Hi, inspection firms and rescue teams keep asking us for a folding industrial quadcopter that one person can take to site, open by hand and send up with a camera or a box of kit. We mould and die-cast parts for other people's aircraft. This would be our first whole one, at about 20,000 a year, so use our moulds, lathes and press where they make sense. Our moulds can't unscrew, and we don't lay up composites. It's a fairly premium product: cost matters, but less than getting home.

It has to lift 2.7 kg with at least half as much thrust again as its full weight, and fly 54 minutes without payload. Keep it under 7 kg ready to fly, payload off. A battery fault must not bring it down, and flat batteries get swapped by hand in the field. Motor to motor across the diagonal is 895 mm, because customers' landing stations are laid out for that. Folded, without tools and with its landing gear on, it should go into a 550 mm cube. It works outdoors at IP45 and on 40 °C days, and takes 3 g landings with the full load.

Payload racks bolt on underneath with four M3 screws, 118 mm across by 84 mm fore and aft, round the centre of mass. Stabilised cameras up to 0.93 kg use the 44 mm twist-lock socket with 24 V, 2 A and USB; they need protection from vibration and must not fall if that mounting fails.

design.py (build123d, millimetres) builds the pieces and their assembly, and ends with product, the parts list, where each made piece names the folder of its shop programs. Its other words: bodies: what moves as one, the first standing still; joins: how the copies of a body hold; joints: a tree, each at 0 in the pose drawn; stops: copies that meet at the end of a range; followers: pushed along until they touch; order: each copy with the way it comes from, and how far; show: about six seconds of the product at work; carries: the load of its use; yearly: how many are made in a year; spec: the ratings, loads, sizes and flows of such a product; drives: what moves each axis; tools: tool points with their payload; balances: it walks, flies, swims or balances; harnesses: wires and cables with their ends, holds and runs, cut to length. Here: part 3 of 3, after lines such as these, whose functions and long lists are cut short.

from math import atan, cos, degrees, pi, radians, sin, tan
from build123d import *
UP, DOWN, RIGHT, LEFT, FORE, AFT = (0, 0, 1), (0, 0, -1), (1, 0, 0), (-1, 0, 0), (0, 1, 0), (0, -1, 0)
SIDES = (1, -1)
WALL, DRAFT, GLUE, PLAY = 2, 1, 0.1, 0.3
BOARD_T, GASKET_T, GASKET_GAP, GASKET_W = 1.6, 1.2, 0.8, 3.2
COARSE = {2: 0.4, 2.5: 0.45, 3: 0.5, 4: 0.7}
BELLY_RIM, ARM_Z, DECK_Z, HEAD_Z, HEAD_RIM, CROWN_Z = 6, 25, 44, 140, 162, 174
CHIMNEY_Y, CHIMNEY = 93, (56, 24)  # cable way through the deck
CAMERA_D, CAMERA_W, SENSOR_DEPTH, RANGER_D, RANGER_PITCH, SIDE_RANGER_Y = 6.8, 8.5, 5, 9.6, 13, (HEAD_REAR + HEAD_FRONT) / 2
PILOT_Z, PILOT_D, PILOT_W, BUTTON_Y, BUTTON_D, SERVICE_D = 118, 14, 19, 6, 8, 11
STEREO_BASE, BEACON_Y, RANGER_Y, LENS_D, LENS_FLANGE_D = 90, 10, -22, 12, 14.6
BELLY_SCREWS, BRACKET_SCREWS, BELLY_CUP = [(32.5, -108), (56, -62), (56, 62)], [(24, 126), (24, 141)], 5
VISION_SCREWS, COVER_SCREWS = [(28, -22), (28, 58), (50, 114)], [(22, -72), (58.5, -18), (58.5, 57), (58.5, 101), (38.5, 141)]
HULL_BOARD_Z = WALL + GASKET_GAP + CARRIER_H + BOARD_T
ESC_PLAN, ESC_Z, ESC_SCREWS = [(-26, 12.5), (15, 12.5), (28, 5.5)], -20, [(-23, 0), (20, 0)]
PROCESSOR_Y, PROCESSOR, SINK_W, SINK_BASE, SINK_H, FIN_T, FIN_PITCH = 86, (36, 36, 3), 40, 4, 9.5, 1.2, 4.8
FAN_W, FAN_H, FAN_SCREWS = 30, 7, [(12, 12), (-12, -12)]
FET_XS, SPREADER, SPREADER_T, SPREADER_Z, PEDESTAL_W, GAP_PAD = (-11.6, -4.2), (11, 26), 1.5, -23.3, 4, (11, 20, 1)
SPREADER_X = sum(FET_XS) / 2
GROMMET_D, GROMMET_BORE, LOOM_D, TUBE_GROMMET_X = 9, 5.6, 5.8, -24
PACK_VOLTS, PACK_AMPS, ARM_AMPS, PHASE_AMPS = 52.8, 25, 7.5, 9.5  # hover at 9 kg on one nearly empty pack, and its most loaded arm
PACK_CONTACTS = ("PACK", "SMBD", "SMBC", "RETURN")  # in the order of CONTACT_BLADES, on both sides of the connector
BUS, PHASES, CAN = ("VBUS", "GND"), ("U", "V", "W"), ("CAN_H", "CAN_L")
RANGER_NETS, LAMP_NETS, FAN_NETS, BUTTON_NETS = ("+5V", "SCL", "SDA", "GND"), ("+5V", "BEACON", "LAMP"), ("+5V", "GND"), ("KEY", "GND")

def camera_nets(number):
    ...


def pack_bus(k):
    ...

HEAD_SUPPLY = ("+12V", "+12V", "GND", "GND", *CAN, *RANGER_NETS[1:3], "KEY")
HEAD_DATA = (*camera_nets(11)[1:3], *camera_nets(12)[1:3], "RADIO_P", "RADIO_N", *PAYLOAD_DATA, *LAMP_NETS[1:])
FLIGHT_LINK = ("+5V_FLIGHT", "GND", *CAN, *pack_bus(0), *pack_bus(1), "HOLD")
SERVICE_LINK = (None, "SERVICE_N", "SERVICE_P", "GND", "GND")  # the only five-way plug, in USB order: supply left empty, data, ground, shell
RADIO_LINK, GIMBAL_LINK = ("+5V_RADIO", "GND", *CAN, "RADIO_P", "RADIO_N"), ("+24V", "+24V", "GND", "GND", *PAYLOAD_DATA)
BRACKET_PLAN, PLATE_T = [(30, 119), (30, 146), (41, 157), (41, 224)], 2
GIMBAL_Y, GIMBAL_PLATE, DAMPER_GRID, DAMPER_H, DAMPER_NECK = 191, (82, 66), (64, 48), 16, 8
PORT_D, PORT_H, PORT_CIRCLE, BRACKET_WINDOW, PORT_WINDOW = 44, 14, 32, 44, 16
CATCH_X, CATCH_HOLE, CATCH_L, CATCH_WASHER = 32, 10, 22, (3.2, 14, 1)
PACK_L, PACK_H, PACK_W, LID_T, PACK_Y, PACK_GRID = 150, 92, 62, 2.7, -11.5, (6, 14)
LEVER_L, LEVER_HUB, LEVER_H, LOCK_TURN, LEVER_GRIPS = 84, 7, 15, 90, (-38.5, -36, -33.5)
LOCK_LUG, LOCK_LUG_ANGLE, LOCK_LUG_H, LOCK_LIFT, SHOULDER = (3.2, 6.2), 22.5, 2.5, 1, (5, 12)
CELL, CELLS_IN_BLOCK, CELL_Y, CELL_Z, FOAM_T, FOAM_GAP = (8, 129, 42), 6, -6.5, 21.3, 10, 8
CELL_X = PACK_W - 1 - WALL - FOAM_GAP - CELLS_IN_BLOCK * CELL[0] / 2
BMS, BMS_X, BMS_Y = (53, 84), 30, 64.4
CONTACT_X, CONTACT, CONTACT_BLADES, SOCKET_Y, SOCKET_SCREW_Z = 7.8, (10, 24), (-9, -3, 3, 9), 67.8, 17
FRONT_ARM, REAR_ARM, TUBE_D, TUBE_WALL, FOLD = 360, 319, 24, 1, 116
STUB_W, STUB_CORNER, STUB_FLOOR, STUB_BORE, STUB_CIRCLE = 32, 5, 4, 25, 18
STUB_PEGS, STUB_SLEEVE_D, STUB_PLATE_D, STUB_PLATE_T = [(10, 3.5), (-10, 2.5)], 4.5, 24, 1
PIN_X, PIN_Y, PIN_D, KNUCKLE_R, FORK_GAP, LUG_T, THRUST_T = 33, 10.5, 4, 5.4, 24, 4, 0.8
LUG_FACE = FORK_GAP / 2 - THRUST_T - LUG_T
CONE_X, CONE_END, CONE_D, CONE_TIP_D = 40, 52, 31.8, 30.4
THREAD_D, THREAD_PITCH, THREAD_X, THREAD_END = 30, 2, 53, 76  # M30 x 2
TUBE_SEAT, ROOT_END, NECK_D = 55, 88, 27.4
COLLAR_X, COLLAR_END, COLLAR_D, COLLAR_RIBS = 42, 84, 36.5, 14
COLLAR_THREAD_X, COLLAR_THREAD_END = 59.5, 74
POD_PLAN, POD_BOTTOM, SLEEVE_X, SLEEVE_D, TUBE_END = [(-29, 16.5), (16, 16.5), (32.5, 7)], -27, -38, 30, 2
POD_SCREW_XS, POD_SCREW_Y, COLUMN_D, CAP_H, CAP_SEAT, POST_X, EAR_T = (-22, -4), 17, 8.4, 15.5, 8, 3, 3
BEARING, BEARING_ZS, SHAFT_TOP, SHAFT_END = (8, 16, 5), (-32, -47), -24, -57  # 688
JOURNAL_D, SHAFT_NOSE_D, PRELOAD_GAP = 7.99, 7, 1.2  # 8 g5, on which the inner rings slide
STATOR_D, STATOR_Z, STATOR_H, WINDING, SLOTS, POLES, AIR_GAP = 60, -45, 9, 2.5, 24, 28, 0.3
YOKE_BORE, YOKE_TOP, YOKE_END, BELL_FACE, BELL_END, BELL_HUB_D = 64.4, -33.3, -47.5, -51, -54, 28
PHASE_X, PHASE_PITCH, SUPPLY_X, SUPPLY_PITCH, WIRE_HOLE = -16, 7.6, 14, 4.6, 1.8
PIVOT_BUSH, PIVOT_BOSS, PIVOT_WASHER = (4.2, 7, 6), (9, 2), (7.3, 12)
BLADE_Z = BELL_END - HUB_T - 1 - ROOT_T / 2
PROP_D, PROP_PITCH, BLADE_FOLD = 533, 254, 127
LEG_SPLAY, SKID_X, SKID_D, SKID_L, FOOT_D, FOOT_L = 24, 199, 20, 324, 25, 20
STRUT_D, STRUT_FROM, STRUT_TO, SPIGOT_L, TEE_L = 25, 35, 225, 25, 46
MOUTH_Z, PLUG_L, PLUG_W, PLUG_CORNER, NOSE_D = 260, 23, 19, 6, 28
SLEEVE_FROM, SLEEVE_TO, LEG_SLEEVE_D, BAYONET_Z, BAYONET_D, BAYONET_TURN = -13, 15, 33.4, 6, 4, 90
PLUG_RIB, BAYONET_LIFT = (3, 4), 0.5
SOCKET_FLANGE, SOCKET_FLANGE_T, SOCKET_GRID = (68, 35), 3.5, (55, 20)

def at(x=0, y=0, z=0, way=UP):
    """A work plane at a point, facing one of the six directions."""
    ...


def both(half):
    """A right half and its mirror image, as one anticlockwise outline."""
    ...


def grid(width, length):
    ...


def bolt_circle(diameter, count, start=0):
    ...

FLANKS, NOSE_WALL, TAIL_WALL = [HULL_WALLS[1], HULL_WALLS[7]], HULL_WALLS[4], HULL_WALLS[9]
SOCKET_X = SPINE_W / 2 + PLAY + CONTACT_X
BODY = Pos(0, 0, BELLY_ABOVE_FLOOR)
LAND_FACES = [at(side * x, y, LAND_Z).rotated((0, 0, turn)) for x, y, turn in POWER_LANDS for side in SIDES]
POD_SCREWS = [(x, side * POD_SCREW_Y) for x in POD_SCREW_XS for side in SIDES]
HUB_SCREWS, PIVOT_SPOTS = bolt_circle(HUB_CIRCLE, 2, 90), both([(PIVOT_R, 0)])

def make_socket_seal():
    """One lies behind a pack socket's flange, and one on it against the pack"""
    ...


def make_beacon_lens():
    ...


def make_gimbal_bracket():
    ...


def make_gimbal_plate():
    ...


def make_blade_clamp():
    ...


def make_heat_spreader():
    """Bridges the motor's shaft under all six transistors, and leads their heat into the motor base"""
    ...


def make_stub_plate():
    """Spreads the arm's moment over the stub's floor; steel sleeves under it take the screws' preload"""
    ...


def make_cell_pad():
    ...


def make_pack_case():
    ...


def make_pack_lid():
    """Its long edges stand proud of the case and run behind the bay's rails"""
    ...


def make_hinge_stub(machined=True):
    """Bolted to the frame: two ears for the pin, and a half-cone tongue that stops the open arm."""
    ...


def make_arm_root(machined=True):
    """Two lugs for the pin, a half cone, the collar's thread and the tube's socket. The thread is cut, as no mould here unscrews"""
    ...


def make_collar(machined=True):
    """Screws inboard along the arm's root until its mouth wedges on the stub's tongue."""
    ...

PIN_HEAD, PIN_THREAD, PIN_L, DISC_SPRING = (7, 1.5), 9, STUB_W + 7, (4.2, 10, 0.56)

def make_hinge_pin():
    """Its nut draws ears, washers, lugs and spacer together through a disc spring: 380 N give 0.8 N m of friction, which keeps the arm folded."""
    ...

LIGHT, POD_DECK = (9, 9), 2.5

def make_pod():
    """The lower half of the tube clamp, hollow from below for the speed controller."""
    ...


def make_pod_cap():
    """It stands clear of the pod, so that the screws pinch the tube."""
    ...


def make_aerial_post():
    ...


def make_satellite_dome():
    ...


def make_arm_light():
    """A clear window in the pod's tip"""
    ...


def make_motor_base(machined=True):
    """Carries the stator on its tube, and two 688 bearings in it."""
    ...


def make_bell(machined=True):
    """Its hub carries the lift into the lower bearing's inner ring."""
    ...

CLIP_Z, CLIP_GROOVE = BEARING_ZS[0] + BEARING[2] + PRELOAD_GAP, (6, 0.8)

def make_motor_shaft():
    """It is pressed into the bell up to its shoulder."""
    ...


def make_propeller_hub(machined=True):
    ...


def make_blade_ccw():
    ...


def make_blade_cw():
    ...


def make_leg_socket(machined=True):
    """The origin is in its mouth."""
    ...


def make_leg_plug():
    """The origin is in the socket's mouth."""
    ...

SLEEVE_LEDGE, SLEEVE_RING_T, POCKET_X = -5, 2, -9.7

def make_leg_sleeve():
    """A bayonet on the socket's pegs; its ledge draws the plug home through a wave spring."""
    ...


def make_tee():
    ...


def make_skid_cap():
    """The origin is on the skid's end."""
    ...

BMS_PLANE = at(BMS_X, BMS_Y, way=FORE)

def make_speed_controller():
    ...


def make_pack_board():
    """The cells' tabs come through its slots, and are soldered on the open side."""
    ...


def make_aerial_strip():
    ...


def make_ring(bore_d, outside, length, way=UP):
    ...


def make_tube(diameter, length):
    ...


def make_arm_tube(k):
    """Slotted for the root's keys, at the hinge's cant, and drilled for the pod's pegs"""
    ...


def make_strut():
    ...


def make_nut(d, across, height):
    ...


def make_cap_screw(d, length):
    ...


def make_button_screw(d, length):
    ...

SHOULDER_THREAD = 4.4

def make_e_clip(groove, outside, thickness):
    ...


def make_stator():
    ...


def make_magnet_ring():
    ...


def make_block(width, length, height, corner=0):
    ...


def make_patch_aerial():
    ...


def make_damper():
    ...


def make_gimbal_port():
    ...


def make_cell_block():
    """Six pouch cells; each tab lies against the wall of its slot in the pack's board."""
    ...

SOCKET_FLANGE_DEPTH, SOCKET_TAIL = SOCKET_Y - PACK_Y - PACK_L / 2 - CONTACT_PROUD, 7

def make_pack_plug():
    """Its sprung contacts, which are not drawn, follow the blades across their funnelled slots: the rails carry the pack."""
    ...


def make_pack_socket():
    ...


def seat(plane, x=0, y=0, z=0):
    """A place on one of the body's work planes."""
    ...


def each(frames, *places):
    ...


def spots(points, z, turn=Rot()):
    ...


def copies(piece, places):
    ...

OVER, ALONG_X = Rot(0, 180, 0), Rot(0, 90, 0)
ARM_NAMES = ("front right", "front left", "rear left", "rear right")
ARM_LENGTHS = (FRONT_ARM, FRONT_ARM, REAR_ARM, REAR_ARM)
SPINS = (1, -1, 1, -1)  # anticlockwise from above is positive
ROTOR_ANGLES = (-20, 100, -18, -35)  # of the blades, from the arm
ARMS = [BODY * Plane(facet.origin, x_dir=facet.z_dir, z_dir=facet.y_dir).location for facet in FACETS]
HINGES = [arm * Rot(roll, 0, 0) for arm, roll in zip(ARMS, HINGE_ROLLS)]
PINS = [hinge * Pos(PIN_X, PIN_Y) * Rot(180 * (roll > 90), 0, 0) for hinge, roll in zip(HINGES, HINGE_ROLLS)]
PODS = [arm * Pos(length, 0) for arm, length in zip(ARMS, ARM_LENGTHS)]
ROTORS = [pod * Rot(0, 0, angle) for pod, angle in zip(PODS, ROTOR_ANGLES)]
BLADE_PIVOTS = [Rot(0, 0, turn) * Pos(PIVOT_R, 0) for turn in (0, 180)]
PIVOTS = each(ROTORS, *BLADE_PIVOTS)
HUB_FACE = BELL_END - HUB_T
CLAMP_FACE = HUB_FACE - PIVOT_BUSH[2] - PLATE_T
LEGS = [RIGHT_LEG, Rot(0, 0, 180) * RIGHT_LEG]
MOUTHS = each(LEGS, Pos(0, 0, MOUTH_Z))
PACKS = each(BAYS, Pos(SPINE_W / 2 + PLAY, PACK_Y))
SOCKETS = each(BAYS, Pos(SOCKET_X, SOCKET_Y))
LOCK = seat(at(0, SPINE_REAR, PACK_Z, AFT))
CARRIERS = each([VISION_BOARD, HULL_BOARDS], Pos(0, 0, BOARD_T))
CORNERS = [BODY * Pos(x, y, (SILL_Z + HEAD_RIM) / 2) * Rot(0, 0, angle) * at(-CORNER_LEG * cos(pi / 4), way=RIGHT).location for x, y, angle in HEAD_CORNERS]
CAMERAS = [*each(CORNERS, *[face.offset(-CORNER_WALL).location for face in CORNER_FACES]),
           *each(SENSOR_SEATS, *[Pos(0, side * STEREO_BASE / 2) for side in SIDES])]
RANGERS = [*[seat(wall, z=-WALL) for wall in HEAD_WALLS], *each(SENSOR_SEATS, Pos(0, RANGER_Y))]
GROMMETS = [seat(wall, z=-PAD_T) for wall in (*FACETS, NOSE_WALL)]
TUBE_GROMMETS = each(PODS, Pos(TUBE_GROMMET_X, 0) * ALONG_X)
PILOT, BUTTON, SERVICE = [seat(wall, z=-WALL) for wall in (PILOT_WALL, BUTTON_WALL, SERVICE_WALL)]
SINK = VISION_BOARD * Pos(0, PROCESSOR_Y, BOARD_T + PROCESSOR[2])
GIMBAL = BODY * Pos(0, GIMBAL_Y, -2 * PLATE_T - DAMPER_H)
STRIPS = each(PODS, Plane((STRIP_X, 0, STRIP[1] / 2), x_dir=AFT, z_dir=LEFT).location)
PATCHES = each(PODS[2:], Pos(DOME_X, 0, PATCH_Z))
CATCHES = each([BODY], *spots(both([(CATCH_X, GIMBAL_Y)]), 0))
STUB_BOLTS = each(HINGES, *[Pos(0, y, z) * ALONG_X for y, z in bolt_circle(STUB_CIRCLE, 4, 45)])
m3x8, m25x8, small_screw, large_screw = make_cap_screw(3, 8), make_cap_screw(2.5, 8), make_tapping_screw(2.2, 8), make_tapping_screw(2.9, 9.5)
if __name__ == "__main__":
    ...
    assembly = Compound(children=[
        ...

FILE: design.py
        *copies(make_beacon_lens(), [BODY * Pos(0, BEACON_Y, CROWN_Z - WALL), BODY * Pos(0, BEACON_Y, WALL) * OVER]),  # Beacon lens

        BODY * Pos(0, 0, -PLATE_T) * make_gimbal_bracket(),  # Gimbal bracket-1
        *copies(make_cap_screw(3, 14), each([BODY], *spots(both(BRACKET_SCREWS), -PLATE_T, OVER))),  # Bracket screw
        *copies(make_damper(), each([GIMBAL], *spots(grid(*DAMPER_GRID), PLATE_T + DAMPER_H / 2))),  # Gimbal damper
        GIMBAL * make_gimbal_plate(),  # Gimbal plate-1
        GIMBAL * make_gimbal_port(),  # Gimbal port-1
        *copies(m3x8, each([GIMBAL], *spots(bolt_circle(PORT_CIRCLE, 3, 90), PLATE_T))),  # Port screw
        *copies(make_ring(3.2, 5, CATCH_L, DOWN), each(CATCHES, Pos(0, 0, -PLATE_T))),  # Catch sleeve
        *copies(make_ring(*CATCH_WASHER, DOWN), each(CATCHES, Pos(0, 0, -PLATE_T - CATCH_L))),  # Catch washer
        *copies(make_cap_screw(3, 30), each(CATCHES, Pos(0, 0, -PLATE_T - CATCH_L - CATCH_WASHER[2]) * OVER)),  # Catch screw
        *copies(make_nut(3, 5.5, 4), CATCHES),  # Catch nut

        *copies(make_pack_socket(), SOCKETS),  # Pack socket
        *copies(small_screw, each(SOCKETS, *[at(0, -WALL, side * SOCKET_SCREW_Z, AFT).location for side in SIDES])),  # Pack socket screw
        *copies(make_socket_seal(), each(SOCKETS, *[at(0, y, way=AFT).location for y in (GASKET_T - GASKET_GAP, -SOCKET_FLANGE_DEPTH)])),  # Socket seal
        *copies(make_pack_case(), PACKS),  # Pack case
        *copies(make_pack_lid(), PACKS),  # Pack lid
        *copies(make_cell_pad(), each(PACKS, at(PACK_W - 1 - WALL, CELL_Y, way=LEFT).location)),  # Cell pad
        *copies(make_cell_block(), each(PACKS, *[Pos(CELL_X, CELL_Y, side * CELL_Z) for side in SIDES])),  # Cell block
        *copies(make_pack_board(), each(PACKS, BMS_PLANE.location)),  # Pack board
        *copies(make_pack_plug(), each(PACKS, Pos(CONTACT_X, BMS_Y + BOARD_T))),  # Pack plug

        *copies(make_hinge_stub(), HINGES),  # Hinge stub
        *copies(make_ring(3.2, STUB_SLEEVE_D, STUB_FLOOR), STUB_BOLTS),  # Stub sleeve
        *copies(make_stub_plate(), each(HINGES, Pos(STUB_FLOOR, 0) * ALONG_X)),  # Stub plate
        *copies(make_cap_screw(3, 10), each(STUB_BOLTS, Pos(0, 0, STUB_FLOOR + STUB_PLATE_T))),  # Stub screw
        *copies(make_hinge_pin(), each(PINS, Pos(0, 0, STUB_W / 2))),  # Hinge pin
        *copies(make_ring(*DISC_SPRING, DOWN), each(PINS, Pos(0, 0, -STUB_W / 2))),  # Hinge spring
        *copies(make_nut(PIN_D, 7, 5), each(PINS, Pos(0, 0, -STUB_W / 2 - DISC_SPRING[2]) * OVER)),  # Hinge nut
        *copies(make_ring(4.2, 7, 2 * LUG_FACE), each(PINS, Pos(0, 0, -LUG_FACE))),  # Hinge spacer
        *copies(make_ring(4.3, 9, THRUST_T), each(PINS, Pos(0, 0, FORK_GAP / 2 - THRUST_T), Pos(0, 0, -FORK_GAP / 2))),  # Thrust washer
        *copies(make_arm_root(), HINGES),  # Arm root
        *copies(make_collar(), HINGES),  # Collar
        ARMS[0] * make_arm_tube(0),  # Front tube-1
        ARMS[1] * make_arm_tube(1),  # Front left tube-1
        *copies(make_arm_tube(2), ARMS[2:]),  # Rear tube
        *copies(make_ring(LOOM_D, TUBE_D - 2 * TUBE_WALL + 0.6, 4), TUBE_GROMMETS),  # Tube grommet
        *copies(make_pod(), PODS),  # Pod
        *copies(make_pod_cap(), PODS),  # Pod cap
        *copies(make_cap_screw(3, 40), each(PODS, *spots(POD_SCREWS, CAP_SEAT))),  # Pod screw
        *copies(make_aerial_post(), PODS[:2]),  # Aerial post
        *copies(make_satellite_dome(), PODS[2:]),  # Satellite dome
        *copies(make_aerial_strip(), STRIPS),  # Aerial strip
        *copies(make_patch_aerial(), PATCHES),  # Satellite aerial
        *copies(make_arm_light(), each(PODS, at(POD_PLAN[2][0] - 2.2, 0, POD_BOTTOM + LIGHT[1] / 2, RIGHT).location)),  # Arm light
        *copies(make_speed_controller(), each(PODS, Pos(0, 0, ESC_Z))),  # Speed controller
        *copies(make_heat_spreader(), each(PODS, Pos(SPREADER_X, 0, SPREADER_Z))),  # Heat spreader
        *copies(make_block(*GAP_PAD), each(PODS, Pos(SPREADER_X, 0, SPREADER_Z + SPREADER_T))),  # Gap pad
        *copies(make_cap_screw(2, 6), each(PODS, *spots(ESC_SCREWS, ESC_Z + BOARD_T))),  # Controller screw

        *copies(make_motor_base(), PODS),  # Motor base
        *copies(make_stator(), PODS),  # Stator
        *copies(make_ring(11, *BEARING[1:]), each(PODS, *[Pos(0, 0, z) for z in BEARING_ZS])),  # Bearing outer ring
        *copies(make_ring(BEARING[0], 10.6, BEARING[2]), each(PODS, *[Pos(0, 0, z) for z in BEARING_ZS])),  # Bearing inner ring
        *copies(make_bell(), ROTORS),  # Bell
        *copies(make_magnet_ring(), ROTORS),  # Magnet ring
        *copies(make_motor_shaft(), ROTORS),  # Motor shaft
        *copies(make_ring(8.1, 10.5, PRELOAD_GAP, DOWN), each(ROTORS, Pos(0, 0, CLIP_Z))),  # Preload washer
        *copies(make_e_clip(6, 12, 0.7), each(PODS, Pos(0, 0, CLIP_Z))),  # Shaft clip
        *copies(make_propeller_hub(), each(ROTORS, Pos(0, 0, BELL_END))),  # Propeller hub
        *copies(make_cap_screw(3, 10), each(ROTORS, *spots(HUB_SCREWS, HUB_FACE, OVER))),  # Hub screw
        *copies(make_blade_ccw(), each(each(ROTORS[0::2], *BLADE_PIVOTS), Pos(0, 0, BLADE_Z))),  # Blade CCW
        *copies(make_blade_cw(), each(each(ROTORS[1::2], *BLADE_PIVOTS), Pos(0, 0, BLADE_Z))),  # Blade CW
        *copies(make_ring(*PIVOT_BUSH, DOWN), each(PIVOTS, Pos(0, 0, HUB_FACE))),  # Blade bush
        *copies(make_ring(*PIVOT_WASHER, 1), each(PIVOTS, Pos(0, 0, HUB_FACE - 1))),  # Blade washer
        *copies(make_ring(*PIVOT_WASHER, 0.8), each(PIVOTS, Pos(0, 0, CLAMP_FACE + PLATE_T))),  # Blade wave washer
        *copies(make_blade_clamp(), each(ROTORS, Pos(0, 0, CLAMP_FACE))),  # Blade clamp
        *copies(make_button_screw(4, 14), each(PIVOTS, Pos(0, 0, CLAMP_FACE) * OVER)),  # Blade screw

        *copies(make_leg_socket(), MOUTHS),  # Leg socket
        *copies(m3x8, [seat(flank, x, y, SOCKET_FLANGE_T) for flank in FLANKS for x, y in grid(*SOCKET_GRID)]),  # Leg socket screw
        *copies(make_leg_plug(), MOUTHS),  # Leg plug
        *copies(make_leg_sleeve(), each(MOUTHS, Rot(0, 0, BAYONET_TURN / 2))),  # Leg sleeve
        *copies(make_ring(STRUT_D + 0.2, NOSE_D, SLEEVE_RING_T), each(MOUTHS, Pos(0, 0, SLEEVE_LEDGE))),  # Sleeve ring
        *copies(make_strut(), each(LEGS, Pos(0, 0, STRUT_FROM))),  # Strut
        *copies(make_tee(), LEGS),  # Tee

        *copies(make_tube(SKID_D, SKID_L), each(LEGS, at(0, -SKID_L / 2, way=FORE).location)),  # Skid
        *copies(make_skid_cap(), each(LEGS, *[at(0, way[1] * SKID_L / 2, way=way).location for way in (FORE, AFT)])),  # Skid cap
    ])


# ---------------------------------------------------------------- product

def made(material, finish, *names, **more):
    return {name: {"folder": name.lower().replace(" ", "_"), "material": material, "finish": finish, **more} for name in names}


def unit(what, finish, material, grams, **more):
    return {"bought": what, "finish": finish, "material": material, "grams": grams, **more}


def standard(what, *names):
    return {name: {"bought": what} for name in names}


def carbon_tube(diameter, length):
    grams = round(pi * (diameter - TUBE_WALL) * TUBE_WALL * length * 0.00155)
    return unit(f"carbon fibre tube {diameter} x {TUBE_WALL}, {length} long", BLUE, "carbon fibre", grams)


def wave_spring(sizes, grams):
    return unit(f"wave spring {sizes}", "stainless steel", "stainless spring steel 301", grams, flexible=True)


def spacer(sizes, grams):
    return unit(f"spacer sleeve {sizes}", "stainless steel", "stainless steel 304", grams)


def panel_part(what, diameter):
    return unit(what, "black plastic", "PC", 2, threads=[thread(True, diameter, 0.75, (0, 0, -SENSOR_DEPTH), (0, 0, WALL))])


def panel_nut(diameter, grams):
    return unit(f"panel nut M{diameter} x 0.75", "brass", "brass C360", grams, threads=[thread(False, diameter, 0.75, (0, 0, 0), (0, 0, 2))])


def thread(male, d, pitch, start, end):
    return {"male": male, "d": d, "pitch": pitch, "from": list(start), "to": list(end)}


def point(place, x=0, y=0, z=0):
    return [round(v, 3) for v in (place * Pos(x, y, z)).position]


def heading(place, way=UP):
    return [round(v, 6) for v in (place * Pos(way)).position - place.position]


def some(name, count, group=0):
    """The copies of a piece that belong to one arm, leg or pack."""
    return [f"{name}-{group * count + k + 1}" for k in range(count)]


def put(names, way=None, travel=30, **more):
    return {"put": names if isinstance(names, list) else [names], **({"from": list(way), "travel": travel} if way else {}), **more}


NYLON, CASTING = "PA6-GF30", "aluminium A380"
BLUE, SILVER, GREY, CHARCOAL, BLACK = "#5c7389 paint", "#8b939b paint", "#54585c paint", "#303234 plastic", "#1b1c1d plastic"
SHOULDER_SCREW = unit("shoulder screw 5 x 12, M4, low head", "blackened steel", "stainless steel 304", 3.3,
                      threads=[thread(True, 4, 0.7, (0, 0, -SHOULDER[1]), (0, 0, -SHOULDER[1] - SHOULDER_THREAD))])
MOTOR = "frameless outrunner motor 6009, 24N28P, 130 rpm/V, 52.8 V 750 W, 0.75 N m steady at 40 °C"

PIECES = {
    **made(CASTING, GREY, "Frame"),
    **made(CASTING, SILVER, "Motor base"),
    **made(CASTING, "black paint", "Bell", "Propeller hub"),
    **made("PC-ABS", CHARCOAL, "Belly", "Main shell"),
    **made("PC-ABS", "#4d6c85 plastic", "Top cover"),
    **made("PC-ABS", "#8b939b plastic", "Tail plate"),
    **made("PC-ABS", BLACK, "Corner carrier"),
    **made("PC-ABS V0", "#252627 plastic", "Pack case", "Pack lid"),
    **made("PC", "#66717b plastic", "Aerial post"),
    **made("PC", BLACK, "Satellite dome"),
    **made("PC", "clear", "Beacon lens", "Arm light"),
    **made(NYLON, CHARCOAL, "Spine", "Sensor carrier", "Leg plug"),
    **made(NYLON, "#54585c plastic", "Lock lever", "Leg socket"),
    **made(NYLON, "#8b939b plastic", "Hinge stub", "Leg sleeve", "Pod cap"),
    **made(NYLON, "#8b939b plastic", "Arm root", threads=[thread(True, THREAD_D, THREAD_PITCH, (THREAD_END, 0, 0), (THREAD_X + 3, 0, 0))]),
    **made(NYLON, "#7f8d9b plastic", "Collar", threads=[thread(False, THREAD_D, THREAD_PITCH, (COLLAR_THREAD_X, 0, 0), (COLLAR_THREAD_END, 0, 0))]),
    **made(NYLON, "#5c7389 plastic", "Pod", "Tee"),
    **made(NYLON, "#2b2b2a plastic", "Blade CCW", "Blade CW"),
    **made("aluminium 6061-T6", "black anodised aluminium", "Gimbal bracket", "Gimbal plate", "Blade clamp", "Heat spreader"),
    **made("aluminium 6063-T6", "black anodised aluminium", "Heat sink"),
    **made("stainless steel 304", "stainless steel", "Hinge pin", threads=[thread(True, PIN_D, COARSE[PIN_D], (0, 0, -PIN_L), (0, 0, PIN_THREAD - PIN_L))]),
    **made("stainless steel 304", "stainless steel", "Stub plate"),
    **made("stainless steel 420", "stainless steel", "Motor shaft"),
    **made("rubber EPDM", "black rubber", "Skid cap"),
    **made("foam", "black foam", "Belly gasket", "Deck gasket", "Cover gasket", "Sensor seal", "Socket seal", "Fan shroud", "Cell pad"),
    **made("FR4", "green", "Power board", "Radio board", "Vision board", "Flight controller", "Speed controller", "Pack board"),
    **made("FR4", "white", "Aerial strip", "Lamp board"),
    "Front tube": carbon_tube(TUBE_D, FRONT_ARM + TUBE_END - TUBE_SEAT),
    "Front left tube": carbon_tube(TUBE_D, FRONT_ARM + TUBE_END - TUBE_SEAT),
    "Rear tube": carbon_tube(TUBE_D, REAR_ARM + TUBE_END - TUBE_SEAT),
    "Strut": carbon_tube(STRUT_D, STRUT_TO - STRUT_FROM),
    "Skid": carbon_tube(SKID_D, SKID_L),
    "Stator": unit(MOTOR, "copper", "electrical steel M270-35A", 145),
    "Magnet ring": unit(MOTOR, "blackened steel", "mild steel S235", 48),
    "Cell block": unit("six lithium polymer pouch cells 4.4 V 5935 mAh, 8 x 42 x 129", "aluminium", "lithium polymer", 590),
    "Pack plug": unit("blade battery connector, sealed board receptacle with contacts that float 0.6, 4 poles, 60 V 40 A", BLACK, "PBT-GF30", 6),
    "Pack socket": unit("blade battery connector, panel plug with moulded-in leads, 4 poles, 60 V 40 A", BLACK, "PBT-GF30", 10),
    "Camera": unit("USB global-shutter camera module 8.5 x 8.5, 5 V 0.3 W, with lead", "black plastic", "PC", 1.5),
    "Range finder": unit("infrared time-of-flight range sensor, 8 m, 5 V 0.3 W, with lead", "black plastic", "PC", 3),
    "Pilot camera": unit("USB camera module 19 x 19, 145 degrees, 5 V 1 W, with lead", "black plastic", "PC", 9),
    "Power button": panel_part("sealed momentary push button M8, 24 V 50 mA, with lead", BUTTON_D),
    "Button nut": panel_nut(BUTTON_D, 0.6),
    "Service socket": panel_part("sealed USB-C panel socket M11, data only, with lead", SERVICE_D),
    "Service nut": panel_nut(SERVICE_D, 0.9),
    "Vision processor": unit("vision processor module 36 x 36, 5 V 8 W", "aluminium", "FR4", 12),
    "Fan": unit("sealed fan 30 x 30 x 7, 5 V 0.8 W, with lead", "black plastic", "PBT-GF30", 7),
    "Satellite aerial": unit("active GNSS patch antenna 20 x 7", "#c9b48a plastic", "ceramic", 9),
    "Gimbal port": unit("twist-lock gimbal socket 44 mm, 24 V 2 A and USB 2.0", "black anodised aluminium", "aluminium 6061-T6", 34,
                        threads=[thread(False, 3, 0.5, (x, y, 0), (x, y, -7)) for x, y in bolt_circle(PORT_CIRCLE, 3, 90)]),
    "Gimbal damper": unit("gimbal damping ball 15 x 24", "black rubber", "silicone", 2.7),
    "Isolator": unit("anti-vibration grommet for a 4 mm hole", "blue rubber", "silicone", 0.15),
    "Isolator sleeve": spacer("2.3 x 3 x 5.6", 0.13),
    "Stub sleeve": spacer("3.2 x 4.5 x 4", 0.25),
    "Hinge spacer": spacer("4.2 x 7 x 14.4", 2.8),
    "Blade bush": spacer("4.2 x 7 x 6", 1.2),
    "Catch sleeve": spacer("3.2 x 5 x 22", 2),
    "Catch washer": unit("penny washer 3.2 x 14 x 1", "stainless steel", "stainless steel 304", 1.2),
    "Vent mesh": unit("self-adhesive water-repellent air filter mesh 54 x 40, IP55", "black plastic", "PET", 0.3),
    "Gill mesh": unit("self-adhesive water-repellent air filter mesh 18 x 22, IP55", "black plastic", "PET", 0.1),
    "Gap pad": unit("self-adhesive thermal gap pad 11 x 20 x 1, 12 W/mK", "blue rubber", "silicone", 0.7),
    "Power gap pad": unit("soft self-adhesive insulating thermal gap pad 5 x 20 x 1.5, 12 W/mK", "blue rubber", "silicone", 0.5),
    "Sleeve ring": wave_spring("25.2 x 28, free height 4, 10 N/mm", 0.5),
    "Grommet": unit("sleeve grommet for a 9 mm hole", "black rubber", "rubber EPDM", 0.5),
    "Cover screw seal": unit("rubber sealing washer 2.2 x 4.5 x 0.5", "black rubber", "rubber EPDM", 0.01),
    "Tube grommet": unit("cable bung for a 22 mm tube", "black rubber", "silicone", 2),
    "Preload washer": wave_spring("8.1 x 10.5, free height 2.5, 15 N/mm", 0.1),
    "Hinge spring": unit("disc spring 4.2 x 10 x 0.5, 380 N", "stainless steel", "stainless spring steel 301", 0.25, flexible=True),
    "Lock wave washer": wave_spring("5.3 x 9, free height 7.5, 20 N/mm", 0.6),
    "Blade wave washer": wave_spring("7.3 x 12, free height 1.4, 50 N/mm", 0.15),
    "Blade washer": unit("nylon washer 7.3 x 12 x 1", "white plastic", "PA6", 0.1),
    "Lock screw": SHOULDER_SCREW,
    **standard("BEARING 688", "Bearing outer ring", "Bearing inner ring"),
    **standard("ISO4762 M3x8", "Belly screw", "Port screw", "Leg socket screw"),
    **standard("ISO4762 M3x10", "Stub screw", "Hub screw"),
    **standard("ISO4762 M3x14", "Bracket screw"),
    **standard("ISO4762 M3x30", "Catch screw"),
    **standard("ISO4762 M3x40", "Pod screw"),
    **standard("ISO4762 M2.5x8", "Hull board screw"),
    **standard("ISO4762 M2.5x16", "Fan screw"),
    **standard("ISO4762 M2x6", "Controller screw"),
    **standard("ISO7380 M3x8", "Tail screw"),
    **standard("ISO7380 M3x12", "Payload screw"),
    **standard("ISO7380 M4x14", "Blade screw"),
    **standard("TAPPING 2.9x9.5", "Tower screw", "Spine screw"),
    **standard("TAPPING 2.2x6", "Vision board screw"),
    **standard("TAPPING 2.2x8", "Pack socket screw", "Carrier screw"),
    **standard("TAPPING 2.2x10", "Cover screw", "Isolator screw"),
    **standard("INSERT M4x6", "Lock insert"),
    **standard("NYLON M3", "Sealing washer"),
    **standard("NYLON M4", "Thrust washer"),
    **standard("ISO10511 M3", "Catch nut"),
    **standard("ISO10511 M4", "Hinge nut"),
    **standard("DIN6799 6", "Shaft clip"),
}

BODIES, JOINTS, STOPS, DRIVES, FOLLOWERS = {"frame": ["Frame-1"]}, [], [], [], []
JOINS = [["Lock insert-1", "Spine-1", "press"],  # knurled and melted in
         ["Fan shroud-1", "Fan-1", "glue"], *[[name, "Top cover-1", "glue"] for name in ("Vent mesh-1", *some("Gill mesh", 2))],
         ["Vision processor-1", "Vision board-1", "solder"], ["Heat sink-1", "Vision processor-1", "glue"],
         ["Beacon lens-1", "Top cover-1", "glue"], ["Beacon lens-2", "Belly-1", "glue"],
         *[[name, "Frame-1", "press"] for name in some("Grommet", 5)],
         *[[name, "Frame-1", "glue"] for name in some("Power gap pad", len(LAND_FACES))],
         *[[name, "Main shell-1", "glue"] for name in [*some("Corner carrier", 4), *some("Range finder", 4), "Pilot camera-1"]],
         ["Cover gasket-1", "Top cover-1", "glue"], ["Belly gasket-1", "Belly-1", "glue"],  # these and the sockets' seals are self-adhesive
         *[[seal, f"Pack socket-{k + 1}", "glue"] for k in range(2) for seal in some("Socket seal", 2, k)],
         *[[name, f"Corner carrier-{k + 1}", "glue"] for k in range(4) for name in some("Camera", 2, k)],
         *[[name, plate, "snap"] for name in some("Gimbal damper", 4) for plate in ("Gimbal bracket-1", "Gimbal plate-1")]]
COLLAR_OPEN, COLLAR_OFF = [360 * travel / THREAD_PITCH for travel in (CONE_END + 1 - COLLAR_X, THREAD_END - CONE_END)]
HUBS_PARKED = (65, 115, 78, 102)  # for folding, each hub stands across its arm with both blades laid inboard


def joint(name, kind, on_body, moves, place, axis, **more):
    JOINTS.append({"name": name, "type": kind, "on": on_body, "moves": moves, "at": point(place), "axis": heading(place, axis), **more})


def aside(name, steps, way, travel):
    return [{"group": name, "steps": steps}, put(f"@{name}", way, travel)]


def ready_to_fold(k):
    settings = {"collar": COLLAR_OPEN, "rotor": SPINS[k] * (HUBS_PARKED[k] - ROTOR_ANGLES[k]), "blade 1": 90, "blade 2": -90}
    return {f"{ARM_NAMES[k]} {name}": value for name, value in settings.items()}


def arm(k):
    """Enters one arm's bodies, joints and joins; gives its steps of assembly, and its propeller's."""
    name, front, n = ARM_NAMES[k], k < 2, k + 1
    out, up, down = heading(ARMS[k], RIGHT), heading(PODS[k]), heading(PODS[k], DOWN)
    tube, housing = (("Front tube-1", "Front left tube-1")[k], f"Aerial post-{n}") if front else (f"Rear tube-{n - 2}", f"Satellite dome-{n - 2}")
    satellite = [] if front else [f"Satellite aerial-{n - 2}"]
    stub, root, collar, pod, base, bell, shaft, hub = [f"{piece}-{n}" for piece in
                                                       ("Hinge stub", "Arm root", "Collar", "Pod", "Motor base", "Bell", "Motor shaft", "Propeller hub")]
    outer, inner = [some(piece, 2, k) for piece in ("Bearing outer ring", "Bearing inner ring")]
    cap, spreader, pad = [f"{piece}-{n}" for piece in ("Pod cap", "Heat spreader", "Gap pad")]
    blades, hub_screws = some("Blade CCW" if SPINS[k] > 0 else "Blade CW", 2, k // 2), some("Hub screw", 2, k)

    BODIES[f"{name} arm"] = [root, tube, pod, housing, base, *satellite, *outer, *some("Pod screw", 4, k), *some("Controller screw", 2, k), cap, spreader, pad,
                             *[f"{piece}-{n}" for piece in ("Hinge spacer", "Tube grommet", "Aerial strip", "Arm light", "Speed controller", "Stator")]]
    BODIES[f"{name} collar"] = [collar]
    BODIES[f"{name} rotor"] = [bell, shaft, hub, *inner, *[f"{piece}-{n}" for piece in ("Magnet ring", "Preload washer", "Shaft clip", "Blade clamp")],
                               *[copy for piece in ("Hub screw", "Blade screw", "Blade bush", "Blade washer", "Blade wave washer") for copy in some(piece, 2, k)]]
    cleared = {} if front else {**ready_to_fold(3 - k), f"{ARM_NAMES[3 - k]} fold": FOLD}
    # the collar holds the open arm; the friction of the hinge's disc spring holds the folded one
    joint(f"{name} fold", "hinge", "frame", f"{name} arm", HINGES[k] * Pos(PIN_X, PIN_Y), UP, range=[0, FOLD],
          after={**cleared, **ready_to_fold(k)}, holds_by=[collar, stub])
    joint(f"{name} collar", "screw", f"{name} arm", f"{name} collar", ARMS[k] * Pos(THREAD_X, 0), RIGHT, pitch=THREAD_PITCH,
          range=[0, COLLAR_OFF], comes_out=True)  # off its thread it stays captive on the tube
    joint(f"{name} rotor", "hinge", f"{name} arm", f"{name} rotor", PODS[k] * Pos(0, 0, STATOR_Z), (0, 0, SPINS[k]))
    STOPS.extend({"joint": f"{name} fold", "at": angle, "between": [root, stub]} for angle in (0, FOLD))
    # the controller limits the torque to 0.1 N m until 500 rpm, so that the blades stay spread as it starts
    DRIVES.append({"joint": f"{name} rotor", "by": [f"Stator-{n}", f"Magnet ring-{n}"], "rated": 0.75, "peak": 1.2, "speed": 4800 * 6})
    for j, blade in enumerate(blades):
        BODIES[f"{name} blade {j + 1}"] = [blade]
        joint(f"{name} blade {j + 1}", "hinge", f"{name} rotor", f"{name} blade {j + 1}", PIVOTS[2 * k + j] * Pos(0, 0, BLADE_Z), UP,
              range=[-BLADE_FOLD, BLADE_FOLD], holds_by=[f"Blade wave washer-{2 * k + j + 1}", blade])
    JOINS.extend([[housing, pod, "glue"], [cap, housing, "glue"]])  # silicone seals the pod's seams
    JOINS.extend([[tube, root, "glue"], [tube, pod, "glue"], [f"Stator-{n}", base, "glue"], [f"Magnet ring-{n}", bell, "glue"], [shaft, bell, "press"],
                  [f"Tube grommet-{n}", tube, "press"], [spreader, base, "glue"], [pad, spreader, "glue"],
                  [f"Aerial strip-{n}", pod, "glue"], [f"Arm light-{n}", pod, "glue"], *[[patch, housing, "glue"] for patch in satellite],
                  *[[ring, base, "press"] for ring in outer]])

    motor = [put(base), put([outer[0], inner[0]], up, 15), put([outer[1], inner[1]], down, 15), put(f"Stator-{n}", down),
             *aside(f"{name} bell", [put(bell), put(shaft, up, 20), put(f"Magnet ring-{n}", up)], down, 40),
             put(f"Preload washer-{n}", up, 10), put(f"Shaft clip-{n}", heading(PODS[k], LEFT), 9),
             put(spreader, up, 15), put(pad, up, 15), put(f"Speed controller-{n}", up, 20), put(some("Controller screw", 2, k), up, 15)]
    opened = [*aside(f"{name} boom", [put(root), put(collar, out, 60), put(tube, out, 40), put(f"Tube grommet-{n}", out, 40),
                                      put(pod, down), put(f"Arm light-{n}", down, 15)], out, 50),
              put([*some("Thrust washer", 2, k), f"Hinge spacer-{n}"], heading(HINGES[k], FORE), 14), put(f"Hinge pin-{n}", heading(PINS[k]), 42),
              *[put(f"Hinge {piece}-{n}", heading(PINS[k], DOWN), 10) for piece in ("spring", "nut")], *aside(f"{name} motor", motor, down, 30),
              put(f"Aerial strip-{n}", up, 20)]
    closed = [*([put(housing, up, 70)] if front else aside(f"{name} dome", [put(housing), put(satellite, down, 70)], up, 70)),
              put(cap, up), put(some("Pod screw", 4, k), up, 50)]
    propeller = [put(hub, down, 15), put(hub_screws, down, 15), *[put(some(piece, 2, k), down, 10) for piece in ("Blade bush", "Blade washer")], put(blades, down),
                 put(some("Blade wave washer", 2, k), down, 10), put(f"Blade clamp-{n}", down, 20), put(some("Blade screw", 2, k), down, 20)]
    return opened + closed, propeller


def leg(k):
    name, n, down = ("right", "left")[k], k + 1, heading(LEGS[k], DOWN)
    plug, sleeve, ring, strut, tee, skid = [f"{piece}-{n}" for piece in ("Leg plug", "Leg sleeve", "Sleeve ring", "Strut", "Tee", "Skid")]
    caps = some("Skid cap", 2, k)
    BODIES[f"{name} leg"], BODIES[f"{name} leg sleeve"] = [plug, ring, strut, tee, skid, *caps], [sleeve]
    joint(f"{name} leg", "slide", "frame", f"{name} leg", MOUTHS[k], DOWN, range=[0, PLUG_L + 5], comes_out=True, lifted=True,
          after={f"{name} leg lock.turn": -BAYONET_TURN}, holds_by=[sleeve, f"Leg socket-{n}"])
    joint(f"{name} leg lock", "turn-slide", f"{name} leg", f"{name} leg sleeve", MOUTHS[k], UP,
          range={"slide": [0, BAYONET_LIFT], "turn": [-BAYONET_TURN, 0]}, holds_by=[sleeve, f"Leg socket-{n}"])
    FOLLOWERS.append({"joint": f"{name} leg lock.slide", "between": [sleeve, f"Leg socket-{n}"], "toward": -1})
    STOPS.append({"joint": f"{name} leg", "at": 0, "between": [plug, f"Leg socket-{n}"]})
    JOINS.extend([[plug, strut, "glue"], [tee, strut, "glue"], [skid, tee, "glue"], *[[cap, skid, "press"] for cap in caps]])
    bayonet = {"at": point(MOUTHS[k]), "axis": heading(MOUTHS[k]), "angle": -BAYONET_TURN}
    return [put(plug, down), put(ring, down, 70), put(sleeve, down, 90, turn=bayonet), put(strut, down, 40), put(tee, down, 40), put(skid, FORE, SKID_L),
            *[put(cap, heading(LEGS[k], way)) for cap, way in zip(caps, (FORE, AFT))]]


def pack(k):
    name, n, inboard = ("right pack", "left pack")[k], k + 1, heading(PACKS[k], LEFT)
    case, lid, pad, board, plug = [f"{piece}-{n}" for piece in ("Pack case", "Pack lid", "Cell pad", "Pack board", "Pack plug")]
    cells = some("Cell block", 2, k)
    BODIES[name] = [case, lid, pad, board, plug, *cells]
    joint(name, "slide", "frame", name, PACKS[k], AFT, range=[0, PACK_L], comes_out=True)
    STOPS.append({"joint": name, "at": 0, "between": [plug, f"Pack socket-{n}"]})
    JOINS.extend([[lid, case, "weld"], [pad, case, "glue"], [plug, board, "solder"], [plug, case, "glue"], [plug, lid, "glue"],  # the lid by ultrasound
                  *[[block, other, how] for block in cells for other, how in ((pad, "glue"), (board, "solder"))]])
    core = [put(board), put(plug, FORE, 15), put(cells, AFT, 15)]
    return aside(name, [put(case), put(pad, inboard, 70), *aside(f"{name} cells", core, inboard, 70), put(lid, inboard, 15)], AFT, PACK_L + 60)


def sensor_bridge(k):
    carrier, inward = f"Sensor carrier-{k + 1}", heading(CARRIERS[k], DOWN)
    sensors = [*some("Camera", 2, 4 + k), f"Range finder-{5 + k}", f"Lamp board-{k + 1}"]
    seal = f"Sensor seal-{k + 1}"
    JOINS.extend([copy, carrier, "glue"] for copy in (*sensors, seal))
    outward = heading(CARRIERS[k])
    return [*aside(("upper sensors", "lower sensors")[k], [put(carrier), put(sensors, inward)], outward, 40), put(seal, outward)]


ARM_STEPS = [arm(k) for k in range(4)]
ORDER = [
    put("Frame-1"),
    *[put(f"Grommet-{k + 1}", heading(place, DOWN), 8) for k, place in enumerate(GROMMETS)],
    *[put(names, heading(ARMS[k], RIGHT), 60) for k in range(4)
      for names in (f"Hinge stub-{k + 1}", some("Stub sleeve", 4, k), f"Stub plate-{k + 1}", some("Stub screw", 4, k))],
    *[put(names, FLANKS[k].z_dir) for k in range(2) for names in (f"Leg socket-{k + 1}", some("Leg socket screw", 4, k))],
    put("Spine-1", UP), *[put(some(piece, 2), DOWN, 50) for piece in ("Sealing washer", "Spine screw")],
    put("Lock insert-1", AFT, 10), put("Deck gasket-1", UP),
    *aside("head", [put("Main shell-1"),
                    *[put(names, AFT, 15) for names in (some("Socket seal", 4)[::2], some("Pack socket", 2), some("Pack socket screw", 4),
                                                        some("Socket seal", 4)[1::2])],
                    *aside("flight controller", [put("Flight controller-1"), *[put(some(part, 4), UP, 10) for part in ("Isolator", "Isolator sleeve")]],
                           UP, 120),
                    put(some("Isolator screw", 4), UP, 120), put("Pilot camera-1", heading(PILOT, DOWN), 12),
                    put("Power button-1", heading(BUTTON), 10), put("Button nut-1", heading(BUTTON, DOWN), 8),
                    put("Service socket-1", heading(SERVICE), 10), put("Service nut-1", heading(SERVICE, DOWN), 8),
                    *[put(f"Range finder-{k + 1}", heading(RANGERS[k], DOWN), 8) for k in range(4)]], UP, 30),
    put(some("Tower screw", 4), DOWN, 50), *[put(some(piece, 2, 1), UP, 40) for piece in ("Sealing washer", "Spine screw")],
    put(some("Power gap pad", len(LAND_FACES)), DOWN, 40),
    put(["Power board-1", "Radio board-1"], DOWN, 40), put(some("Hull board screw", 8), DOWN, 40),
    *[step for steps, _ in ARM_STEPS for step in steps],
    *sensor_bridge(1), put(some("Hull board screw", 2, 4), DOWN, 40),
    *[step for k in range(4) for step in aside(f"corner {k + 1}", [
        put(f"Corner carrier-{k + 1}"), *[put(f"Camera-{2 * k + j + 1}", heading(CAMERAS[2 * k + j], DOWN), 4) for j in range(2)]], heading(CORNERS[k]), 15)],
    *aside("vision", [put("Vision board-1"),
                      *[put(names, UP) for names in ("Vision processor-1", "Heat sink-1", "Fan-1", some("Fan screw", 2), "Fan shroud-1")]], UP, 30),
    put(some("Vision board screw", 6), UP), *sensor_bridge(0), put(some("Carrier screw", 2), UP, 40),
    *aside("cover", [put("Top cover-1"), put(["Cover gasket-1", "Beacon lens-1", "Vent mesh-1", *some("Gill mesh", 2)], DOWN, 20)], UP, 30),
    *[put(some(piece, 2 * len(COVER_SCREWS)), UP) for piece in ("Cover screw seal", "Cover screw")],
    *aside("belly", [put("Belly-1"), put(["Belly gasket-1", "Beacon lens-2"], UP, 15)], DOWN, 30),
    put([*some("Belly screw", 2 * len(BELLY_SCREWS)), *some("Payload screw", 4)], DOWN),
    *aside("gimbal mount", [put("Gimbal plate-1"), put("Gimbal port-1", DOWN), put(some("Port screw", 3), UP), put(some("Gimbal damper", 4), UP),
                            put("Gimbal bracket-1", UP)], DOWN, 30),
    put(some("Bracket screw", 4), DOWN),
    # two pins hang free through the gimbal plate, and catch it if the dampers let go
    *[step for n in (1, 2) for step in aside(f"catch {n}", [put(f"Catch screw-{n}"), put(f"Catch washer-{n}", UP, 35), put(f"Catch sleeve-{n}", UP, 35)], DOWN, 35)],
    put(some("Catch nut", 2), UP, 10),
    put("Tail plate-1", TAIL_WALL.z_dir, 15), put(some("Tail screw", 2), TAIL_WALL.z_dir, 15),
    *[put(name, AFT) for name in ("Lock lever-1", "Lock wave washer-1", "Lock screw-1")],
    *leg(0), *leg(1), *[step for _, steps in ARM_STEPS for step in steps], *pack(0), *pack(1)]

BODIES["battery lock"] = ["Lock lever-1"]
joint("battery lock", "turn-slide", "frame", "battery lock", LOCK, UP, range={"slide": [0, LOCK_LIFT], "turn": [0, LOCK_TURN]},
      holds_by=["Lock lever-1", "Spine-1"])
FOLLOWERS.append({"joint": "battery lock.slide", "between": ["Lock lever-1", "Spine-1"], "toward": -1})
STOPS.extend({"joint": "battery lock.turn", "at": angle, "between": ["Lock lever-1", "Spine-1"]} for angle in (0, LOCK_TURN))

# Wiring
#   52.8 V, 25 A   each pack (40 A fuse) > pack lead (AWG12 silicone) > ideal diode and main switch, 40 A each, on the power board > bus
#   52.8 V, 7.5 A  bus > a slow 12 A fuse for each arm > arm loom (AWG16 silicone) > speed controller, which allows 14 A for seconds
#   24 V, 2 A      converter and 3 A fuse of its own on the power board > gimbal lead, whose USB pair goes to the vision processor
#   12 V, 2 A      converter and fuse on the power board > head supply > vision board
#   5 V, 3 x 1 A   converter on the power board > a fuse each for flight controller, radio board, and downward sensors with their lamp
#   5 V, 3 A       converter on the vision board > processor, compasses, cameras, range finders, upper lamp and fan
#   Each motor has the sensorless bridge in its pod, with shunt and thermistor; the flight controller commands it over the arm loom's CAN pair.
#   Braking current flows back into the packs through a switch across each ideal diode.
#   The power board's supervisor reads the momentary button over KEY (3 V): pressed, then held, it switches the drives and all else on or off.
#   In flight, the flight controller keeps both main switches on through HOLD as well.
#   When a pack drops out, it caps thrust at 1.2 times the weight, so that the other pack gives no more than 34 A.
#   Each pack's own controller keeps its plus lead on through a 40 A switch while the cells are within their limits. A pack has no heater
HARNESSES = []
POWER, RADIO, VISION = "Power board-1", "Radio board-1", "Vision board-1"
COLOURS = ("white", "yellow", "green", "blue", "orange", "violet", "grey", "brown", "pink")


def socket(board, number, **more):
    return {"board": board, "ref": f"J{number}", "keyed": "numbered label", **more}


def lead(copy, place, out, row=RIGHT, pitch=0.9, by="lead"):
    return {"on": copy, "by": by, "at": point(place), "out": heading(place, out), "row": heading(place, row), "pitch": pitch}


def led(place, *points):
    return [point(place, *p) for p in points]


def colour(net, pin):
    return "black" if net.endswith("GND") else "red" if net.startswith(("+", "ARM", "PACK")) else COLOURS[(pin - 1) % len(COLOURS)]


def wires(nets, first, second, size="AWG30 silicone", amps=0.1, first_pins=range(1, 11), second_pins=range(1, 11)):
    return [[net, f"{first}.{a}", f"{second}.{b}", f"{size} {colour(net, a)}", amps] for net, a, b in zip(nets, first_pins, second_pins) if net]


def link(name, after, first, second, nets, way, holds=(), cover="twisted", **kind):
    """A harness with two ends; way lists the lengths, points and holds between them."""
    HARNESSES.append({"name": name, "after": after, "ends": {"a": first, "b": second}, "holds": dict(holds), "wires": wires(nets, "a", "b", **kind),
                      "runs": [{"via": ["a", *way, "b"], **({"cover": cover} if cover else {})}]})


def through(grommet, place):
    return {"by": grommet, "at": point(place, z=2), "along": heading(place)}


def taped(copy, along, *where):
    return {"by": "tape", "on": copy, "at": point(BODY, *where), "along": list(along)}


def arm_loom(k):
    n, front, side, pod = k + 1, k < 2, (1, -1, -1, 1)[k], PODS[k]
    end, controller, name = 1 if front else -1, f"Speed controller-{n}", ARM_NAMES[k].capitalize()
    link(f"{name} motor leads", controller, lead(f"Stator-{n}", pod * Pos(PHASE_X, 0, STATOR_Z + STATOR_H), UP, FORE, PHASE_PITCH),
         socket(controller, 2, out=heading(pod, DOWN)), PHASES, [16.5], cover=None, size="AWG16 PTFE", amps=PHASE_AMPS)
    ends = {"bus": socket(POWER, 5 + k, fitted_in_place=True), "can": socket(POWER, 9 + k), "radio": socket(RADIO, 2 + k, exit=[side, 0, 0]),
            "supply": socket(controller, 1), "command": socket(controller, 3), "aerial": socket(f"Aerial strip-{n}", 1, exit=heading(pod, DOWN))}
    holds = {"wall": through(f"Grommet-{n}", GROMMETS[k]), "tip": through(f"Tube grommet-{n}", TUBE_GROMMETS[k])}
    runs = [["bus", 54, point(BODY, side * 36, end * 80, 23), "wall"],
            {"via": ["can", 60, point(BODY, side * 42, end * 82, 24), "wall"], "cover": "twisted"},
            {"via": ["wall", ARM_LENGTHS[k] + 7, "tip"], "cover": "braid"},
            ["tip", 50, point(pod, 8, 0, -1), "supply"], {"via": ["tip", 36, point(pod, 2, 0, -4), "command"], "cover": "twisted"},
            ["tip", 54, point(pod, 14, 0, 4), "aerial"]]
    coax = [("radio", "aerial")]
    if front:
        holds["board"] = taped(POWER, FORE, side * 50, 3, HULL_BOARD_Z - BOARD_T - 0.7)
        runs.append(["radio", 106, *led(BODY, (side * 42, -72, 20), (side * 49, -42, 18)),
                     "board", 108, *led(BODY, (side * 48, 48, 17), (side * 39, 86, 19)), "wall"])
    else:
        ends |= {"receiver": socket(RADIO, 4 + k, exit=[side, 0, 0]),
                 "patch": lead(f"Satellite aerial-{k - 1}", PATCHES[k - 2] * Pos(-5.5, 0), DOWN, by="solder")}
        runs += [["radio", 31, "wall"], ["receiver", 32, "wall"], ["tip", 104, *led(pod, (4, 0, 6), (14, 6, 16), (20, -6, 30)), "patch"]]
        coax.append(("receiver", "patch"))
    HARNESSES.append({"name": f"{name} arm loom", "after": f"Aerial strip-{n}", "ends": ends, "holds": holds, "runs": runs,
                      "wires": wires((f"ARM{n}>{BUS[0]}", BUS[1]), "bus", "supply", "AWG16 silicone", ARM_AMPS, (2, 1)) + wires(CAN, "can", "command"),
                      "cables": [{"kind": "coax", "d": 1.13, "from": a, "to": b} for a, b in coax]})


def pack_lead(k):
    side, pin = SIDES[k], {net: number + 1 for number, net in enumerate(PACK_CONTACTS)}
    HARNESSES.append({
        "name": ("Right pack lead", "Left pack lead")[k], "after": POWER,
        "ends": {"bay": lead(f"Pack socket-{k + 1}", SOCKETS[k] * Pos(0, SOCKET_TAIL), FORE, UP, CONTACT_BLADES[1] - CONTACT_BLADES[0]),
                 "power": socket(POWER, 1 + k), "data": socket(POWER, 3 + k)},
        "holds": {"fork": {"at": point(BODY, side * SOCKET_X, CHIMNEY_Y + 4, DECK_Z + 4), "along": list(DOWN)}},
        "runs": [["bay", 56, "fork", 46, "power"], ["fork", 65, point(BODY, side * 25, 78, 24), "data"]],
        "wires": [*wires((f"PACK{k + 1}", "GND"), "bay", "power", "AWG12 silicone", PACK_AMPS, (pin["PACK"], pin["RETURN"]), (2, 1)),
                  *wires(pack_bus(k), "bay", "data", first_pins=(pin["SMBD"], pin["SMBC"]))]})


def sensor_lead(copy, place, nets, after, end, length):
    link(f"{copy.replace('-', ' ')} lead", after, lead(copy, place * Pos(0, 0, -SENSOR_DEPTH), DOWN, FORE), end, nets, [length])


def sensor_wiring():
    for k, length in enumerate((28, 50, 50, 28, 50, 50, 50, 50)):
        sensor_lead(f"Camera-{k + 1}", CAMERAS[k] * Pos(2, 0), camera_nets(k + 1), "@vision", socket(VISION, k + 1), length)
    for k, length in enumerate((26, 24, 26, 30)):
        sensor_lead(f"Range finder-{k + 1}", RANGERS[k], RANGER_NETS, "@vision", socket(VISION, 11 + k), length)
    for k, (bridge, board, camera, ranger, lamp, length) in enumerate((("@upper sensors", VISION, 9, 15, 17, 26), ("@lower sensors", POWER, 18, 20, 21, 44))):
        for j, n in enumerate((9 + 2 * k, 10 + 2 * k)):
            sensor_lead(f"Camera-{n}", CAMERAS[n - 1] * Rot(0, 0, 90), camera_nets(n), bridge, socket(board, camera + j), 28)
        sensor_lead(f"Range finder-{5 + k}", RANGERS[4 + k], RANGER_NETS, bridge, socket(board, ranger), length)
        lamp_board = f"Lamp board-{k + 1}"
        link(f"Lamp {k + 1} lead", lamp_board, socket(lamp_board, 1), socket(board, lamp, after=bridge), LAMP_NETS, [24])
    sensor_lead("Power button-1", BUTTON, BUTTON_NETS, "@vision", socket(VISION, 19), 28)
    sensor_lead("Service socket-1", SERVICE, SERVICE_LINK, "@vision", socket(VISION, 22), 28)
    link("Pilot camera lead", "@vision", lead("Pilot camera-1", PILOT * Pos(-5, PILOT_W / 2, -7), FORE), socket(VISION, 16), camera_nets(13), [30], amps=0.2)
    link("Fan lead", "Fan-1", lead("Fan-1", SINK * Pos(-FAN_W / 2, 8, SINK_H + 3), LEFT, FORE), socket(VISION, 18), FAN_NETS,
         [50, point(BODY, -44, 99, 156)], amps=0.2)


def board_wiring():
    for name, nets, side, low, high, amps in (("Head supply", HEAD_SUPPLY, 1, 13, 20, 0.7), ("Head data", HEAD_DATA, -1, 14, 21, 0.1)):
        link(name, POWER, socket(POWER, low), socket(VISION, high, after="@vision"), nets, [124, point(BODY, side * 22, 86, 43), "wall", 52],
             {"wall": taped("Main shell-1", UP, side * 54.7, 80, 110)}, size="AWG28 silicone", amps=amps)
    link("Flight link", POWER, socket(POWER, 15), socket("Flight controller-1", 1), FLIGHT_LINK, [95, *led(BODY, (0, 88, 43), (0, 102, 75))])
    link("Radio link", POWER, socket(POWER, 17), socket(RADIO, 1), RADIO_LINK, [22], amps=0.5, second_pins=range(len(RADIO_LINK), 0, -1))
    HARNESSES.append({"name": "Gimbal lead", "after": POWER, "holds": {"wall": through("Grommet-5", GROMMETS[4])},
                      "ends": {"port": lead("Gimbal port-1", GIMBAL, UP, pitch=1.25, by=f"JST GH {len(GIMBAL_LINK)}") | {"after": "@gimbal mount"},
                               "board": socket(POWER, 16, fitted_in_place=True)},
                      "runs": [["board", 100, "wall", 70, "port"]],
                      "cables": [{"kind": "6x0.14 cable, twisted pairs", "d": 5.4, "from": "board", "to": "port",
                                  "cores": [[net, str(k + 1), str(k + 1), colour(net, k + 1), 1] for k, net in enumerate(GIMBAL_LINK)]}]})


sensor_wiring()
board_wiring()
for number in range(len(PACKS)):
    pack_lead(number)
for number in range(len(ARMS)):
    arm_loom(number)


def all_arms(kind, value, names=ARM_NAMES):
    return {f"{name} {kind}": value for name in names}


product = {
    "name": "Folding industrial quadcopter, 895 mm",
    "yearly": 20000,
    "pieces": PIECES, "bodies": BODIES, "joins": JOINS, "joints": JOINTS, "stops": STOPS, "drives": DRIVES, "order": ORDER,
    "followers": FOLLOWERS, "harnesses": HARNESSES, "balances": True,
    "tools": [{"on": "Frame-1", "at": point(BODY), "payload_kg": 2.7},  # 2.7 kg in all, on the four payload screws under the belly
              {"on": "Gimbal port-1", "at": point(GIMBAL, 0, 0, -PORT_H), "payload_kg": 0.93}],  # the share of it that the dampers may carry
    "carries": [{"on": ["Gimbal port-1"], "newtons": 9.1}, {"on": ["Frame-1"], "newtons": 17.4}],  # 930 g on the dampers, 2.7 kg in all
    "show": [{"move": {name: value for k in range(4) for name, value in ready_to_fold(k).items()}, "seconds": 0.6},
             {"move": all_arms("fold", FOLD, ARM_NAMES[:2]), "seconds": 0.8}, {"move": all_arms("fold", FOLD, ARM_NAMES[2:]), "seconds": 0.8},
             {"move": all_arms("fold", 0, ARM_NAMES[2:]), "seconds": 0.7}, {"move": all_arms("fold", 0, ARM_NAMES[:2]), "seconds": 0.7},
             {"move": {**all_arms("collar", 0), **all_arms("blade 1", 0), **all_arms("blade 2", 0), "battery lock.turn": LOCK_TURN}, "seconds": 0.7},
             {"light": True, "seconds": 0.3}, {"move": all_arms("rotor", 2880), "seconds": 3, "steady": True}],
    "spec": {"grams": 6300, "size": [None, None, 430], "volts": PACK_VOLTS, "watts": 600, "run_hours": 0.9, "ip": 45,
             "loads": [*[{"on": f"Motor base-{k + 1}", "newtons": 40, "way": heading(PODS[k])} for k in range(4)],  # full thrust
                       *[{"on": tee, "newtons": 132, "way": list(UP)} for tee in some("Tee", 2)],  # 9 kg landing at 3 g
                       {"joint": "battery lock.turn", "newton_metres": 2}]},
}
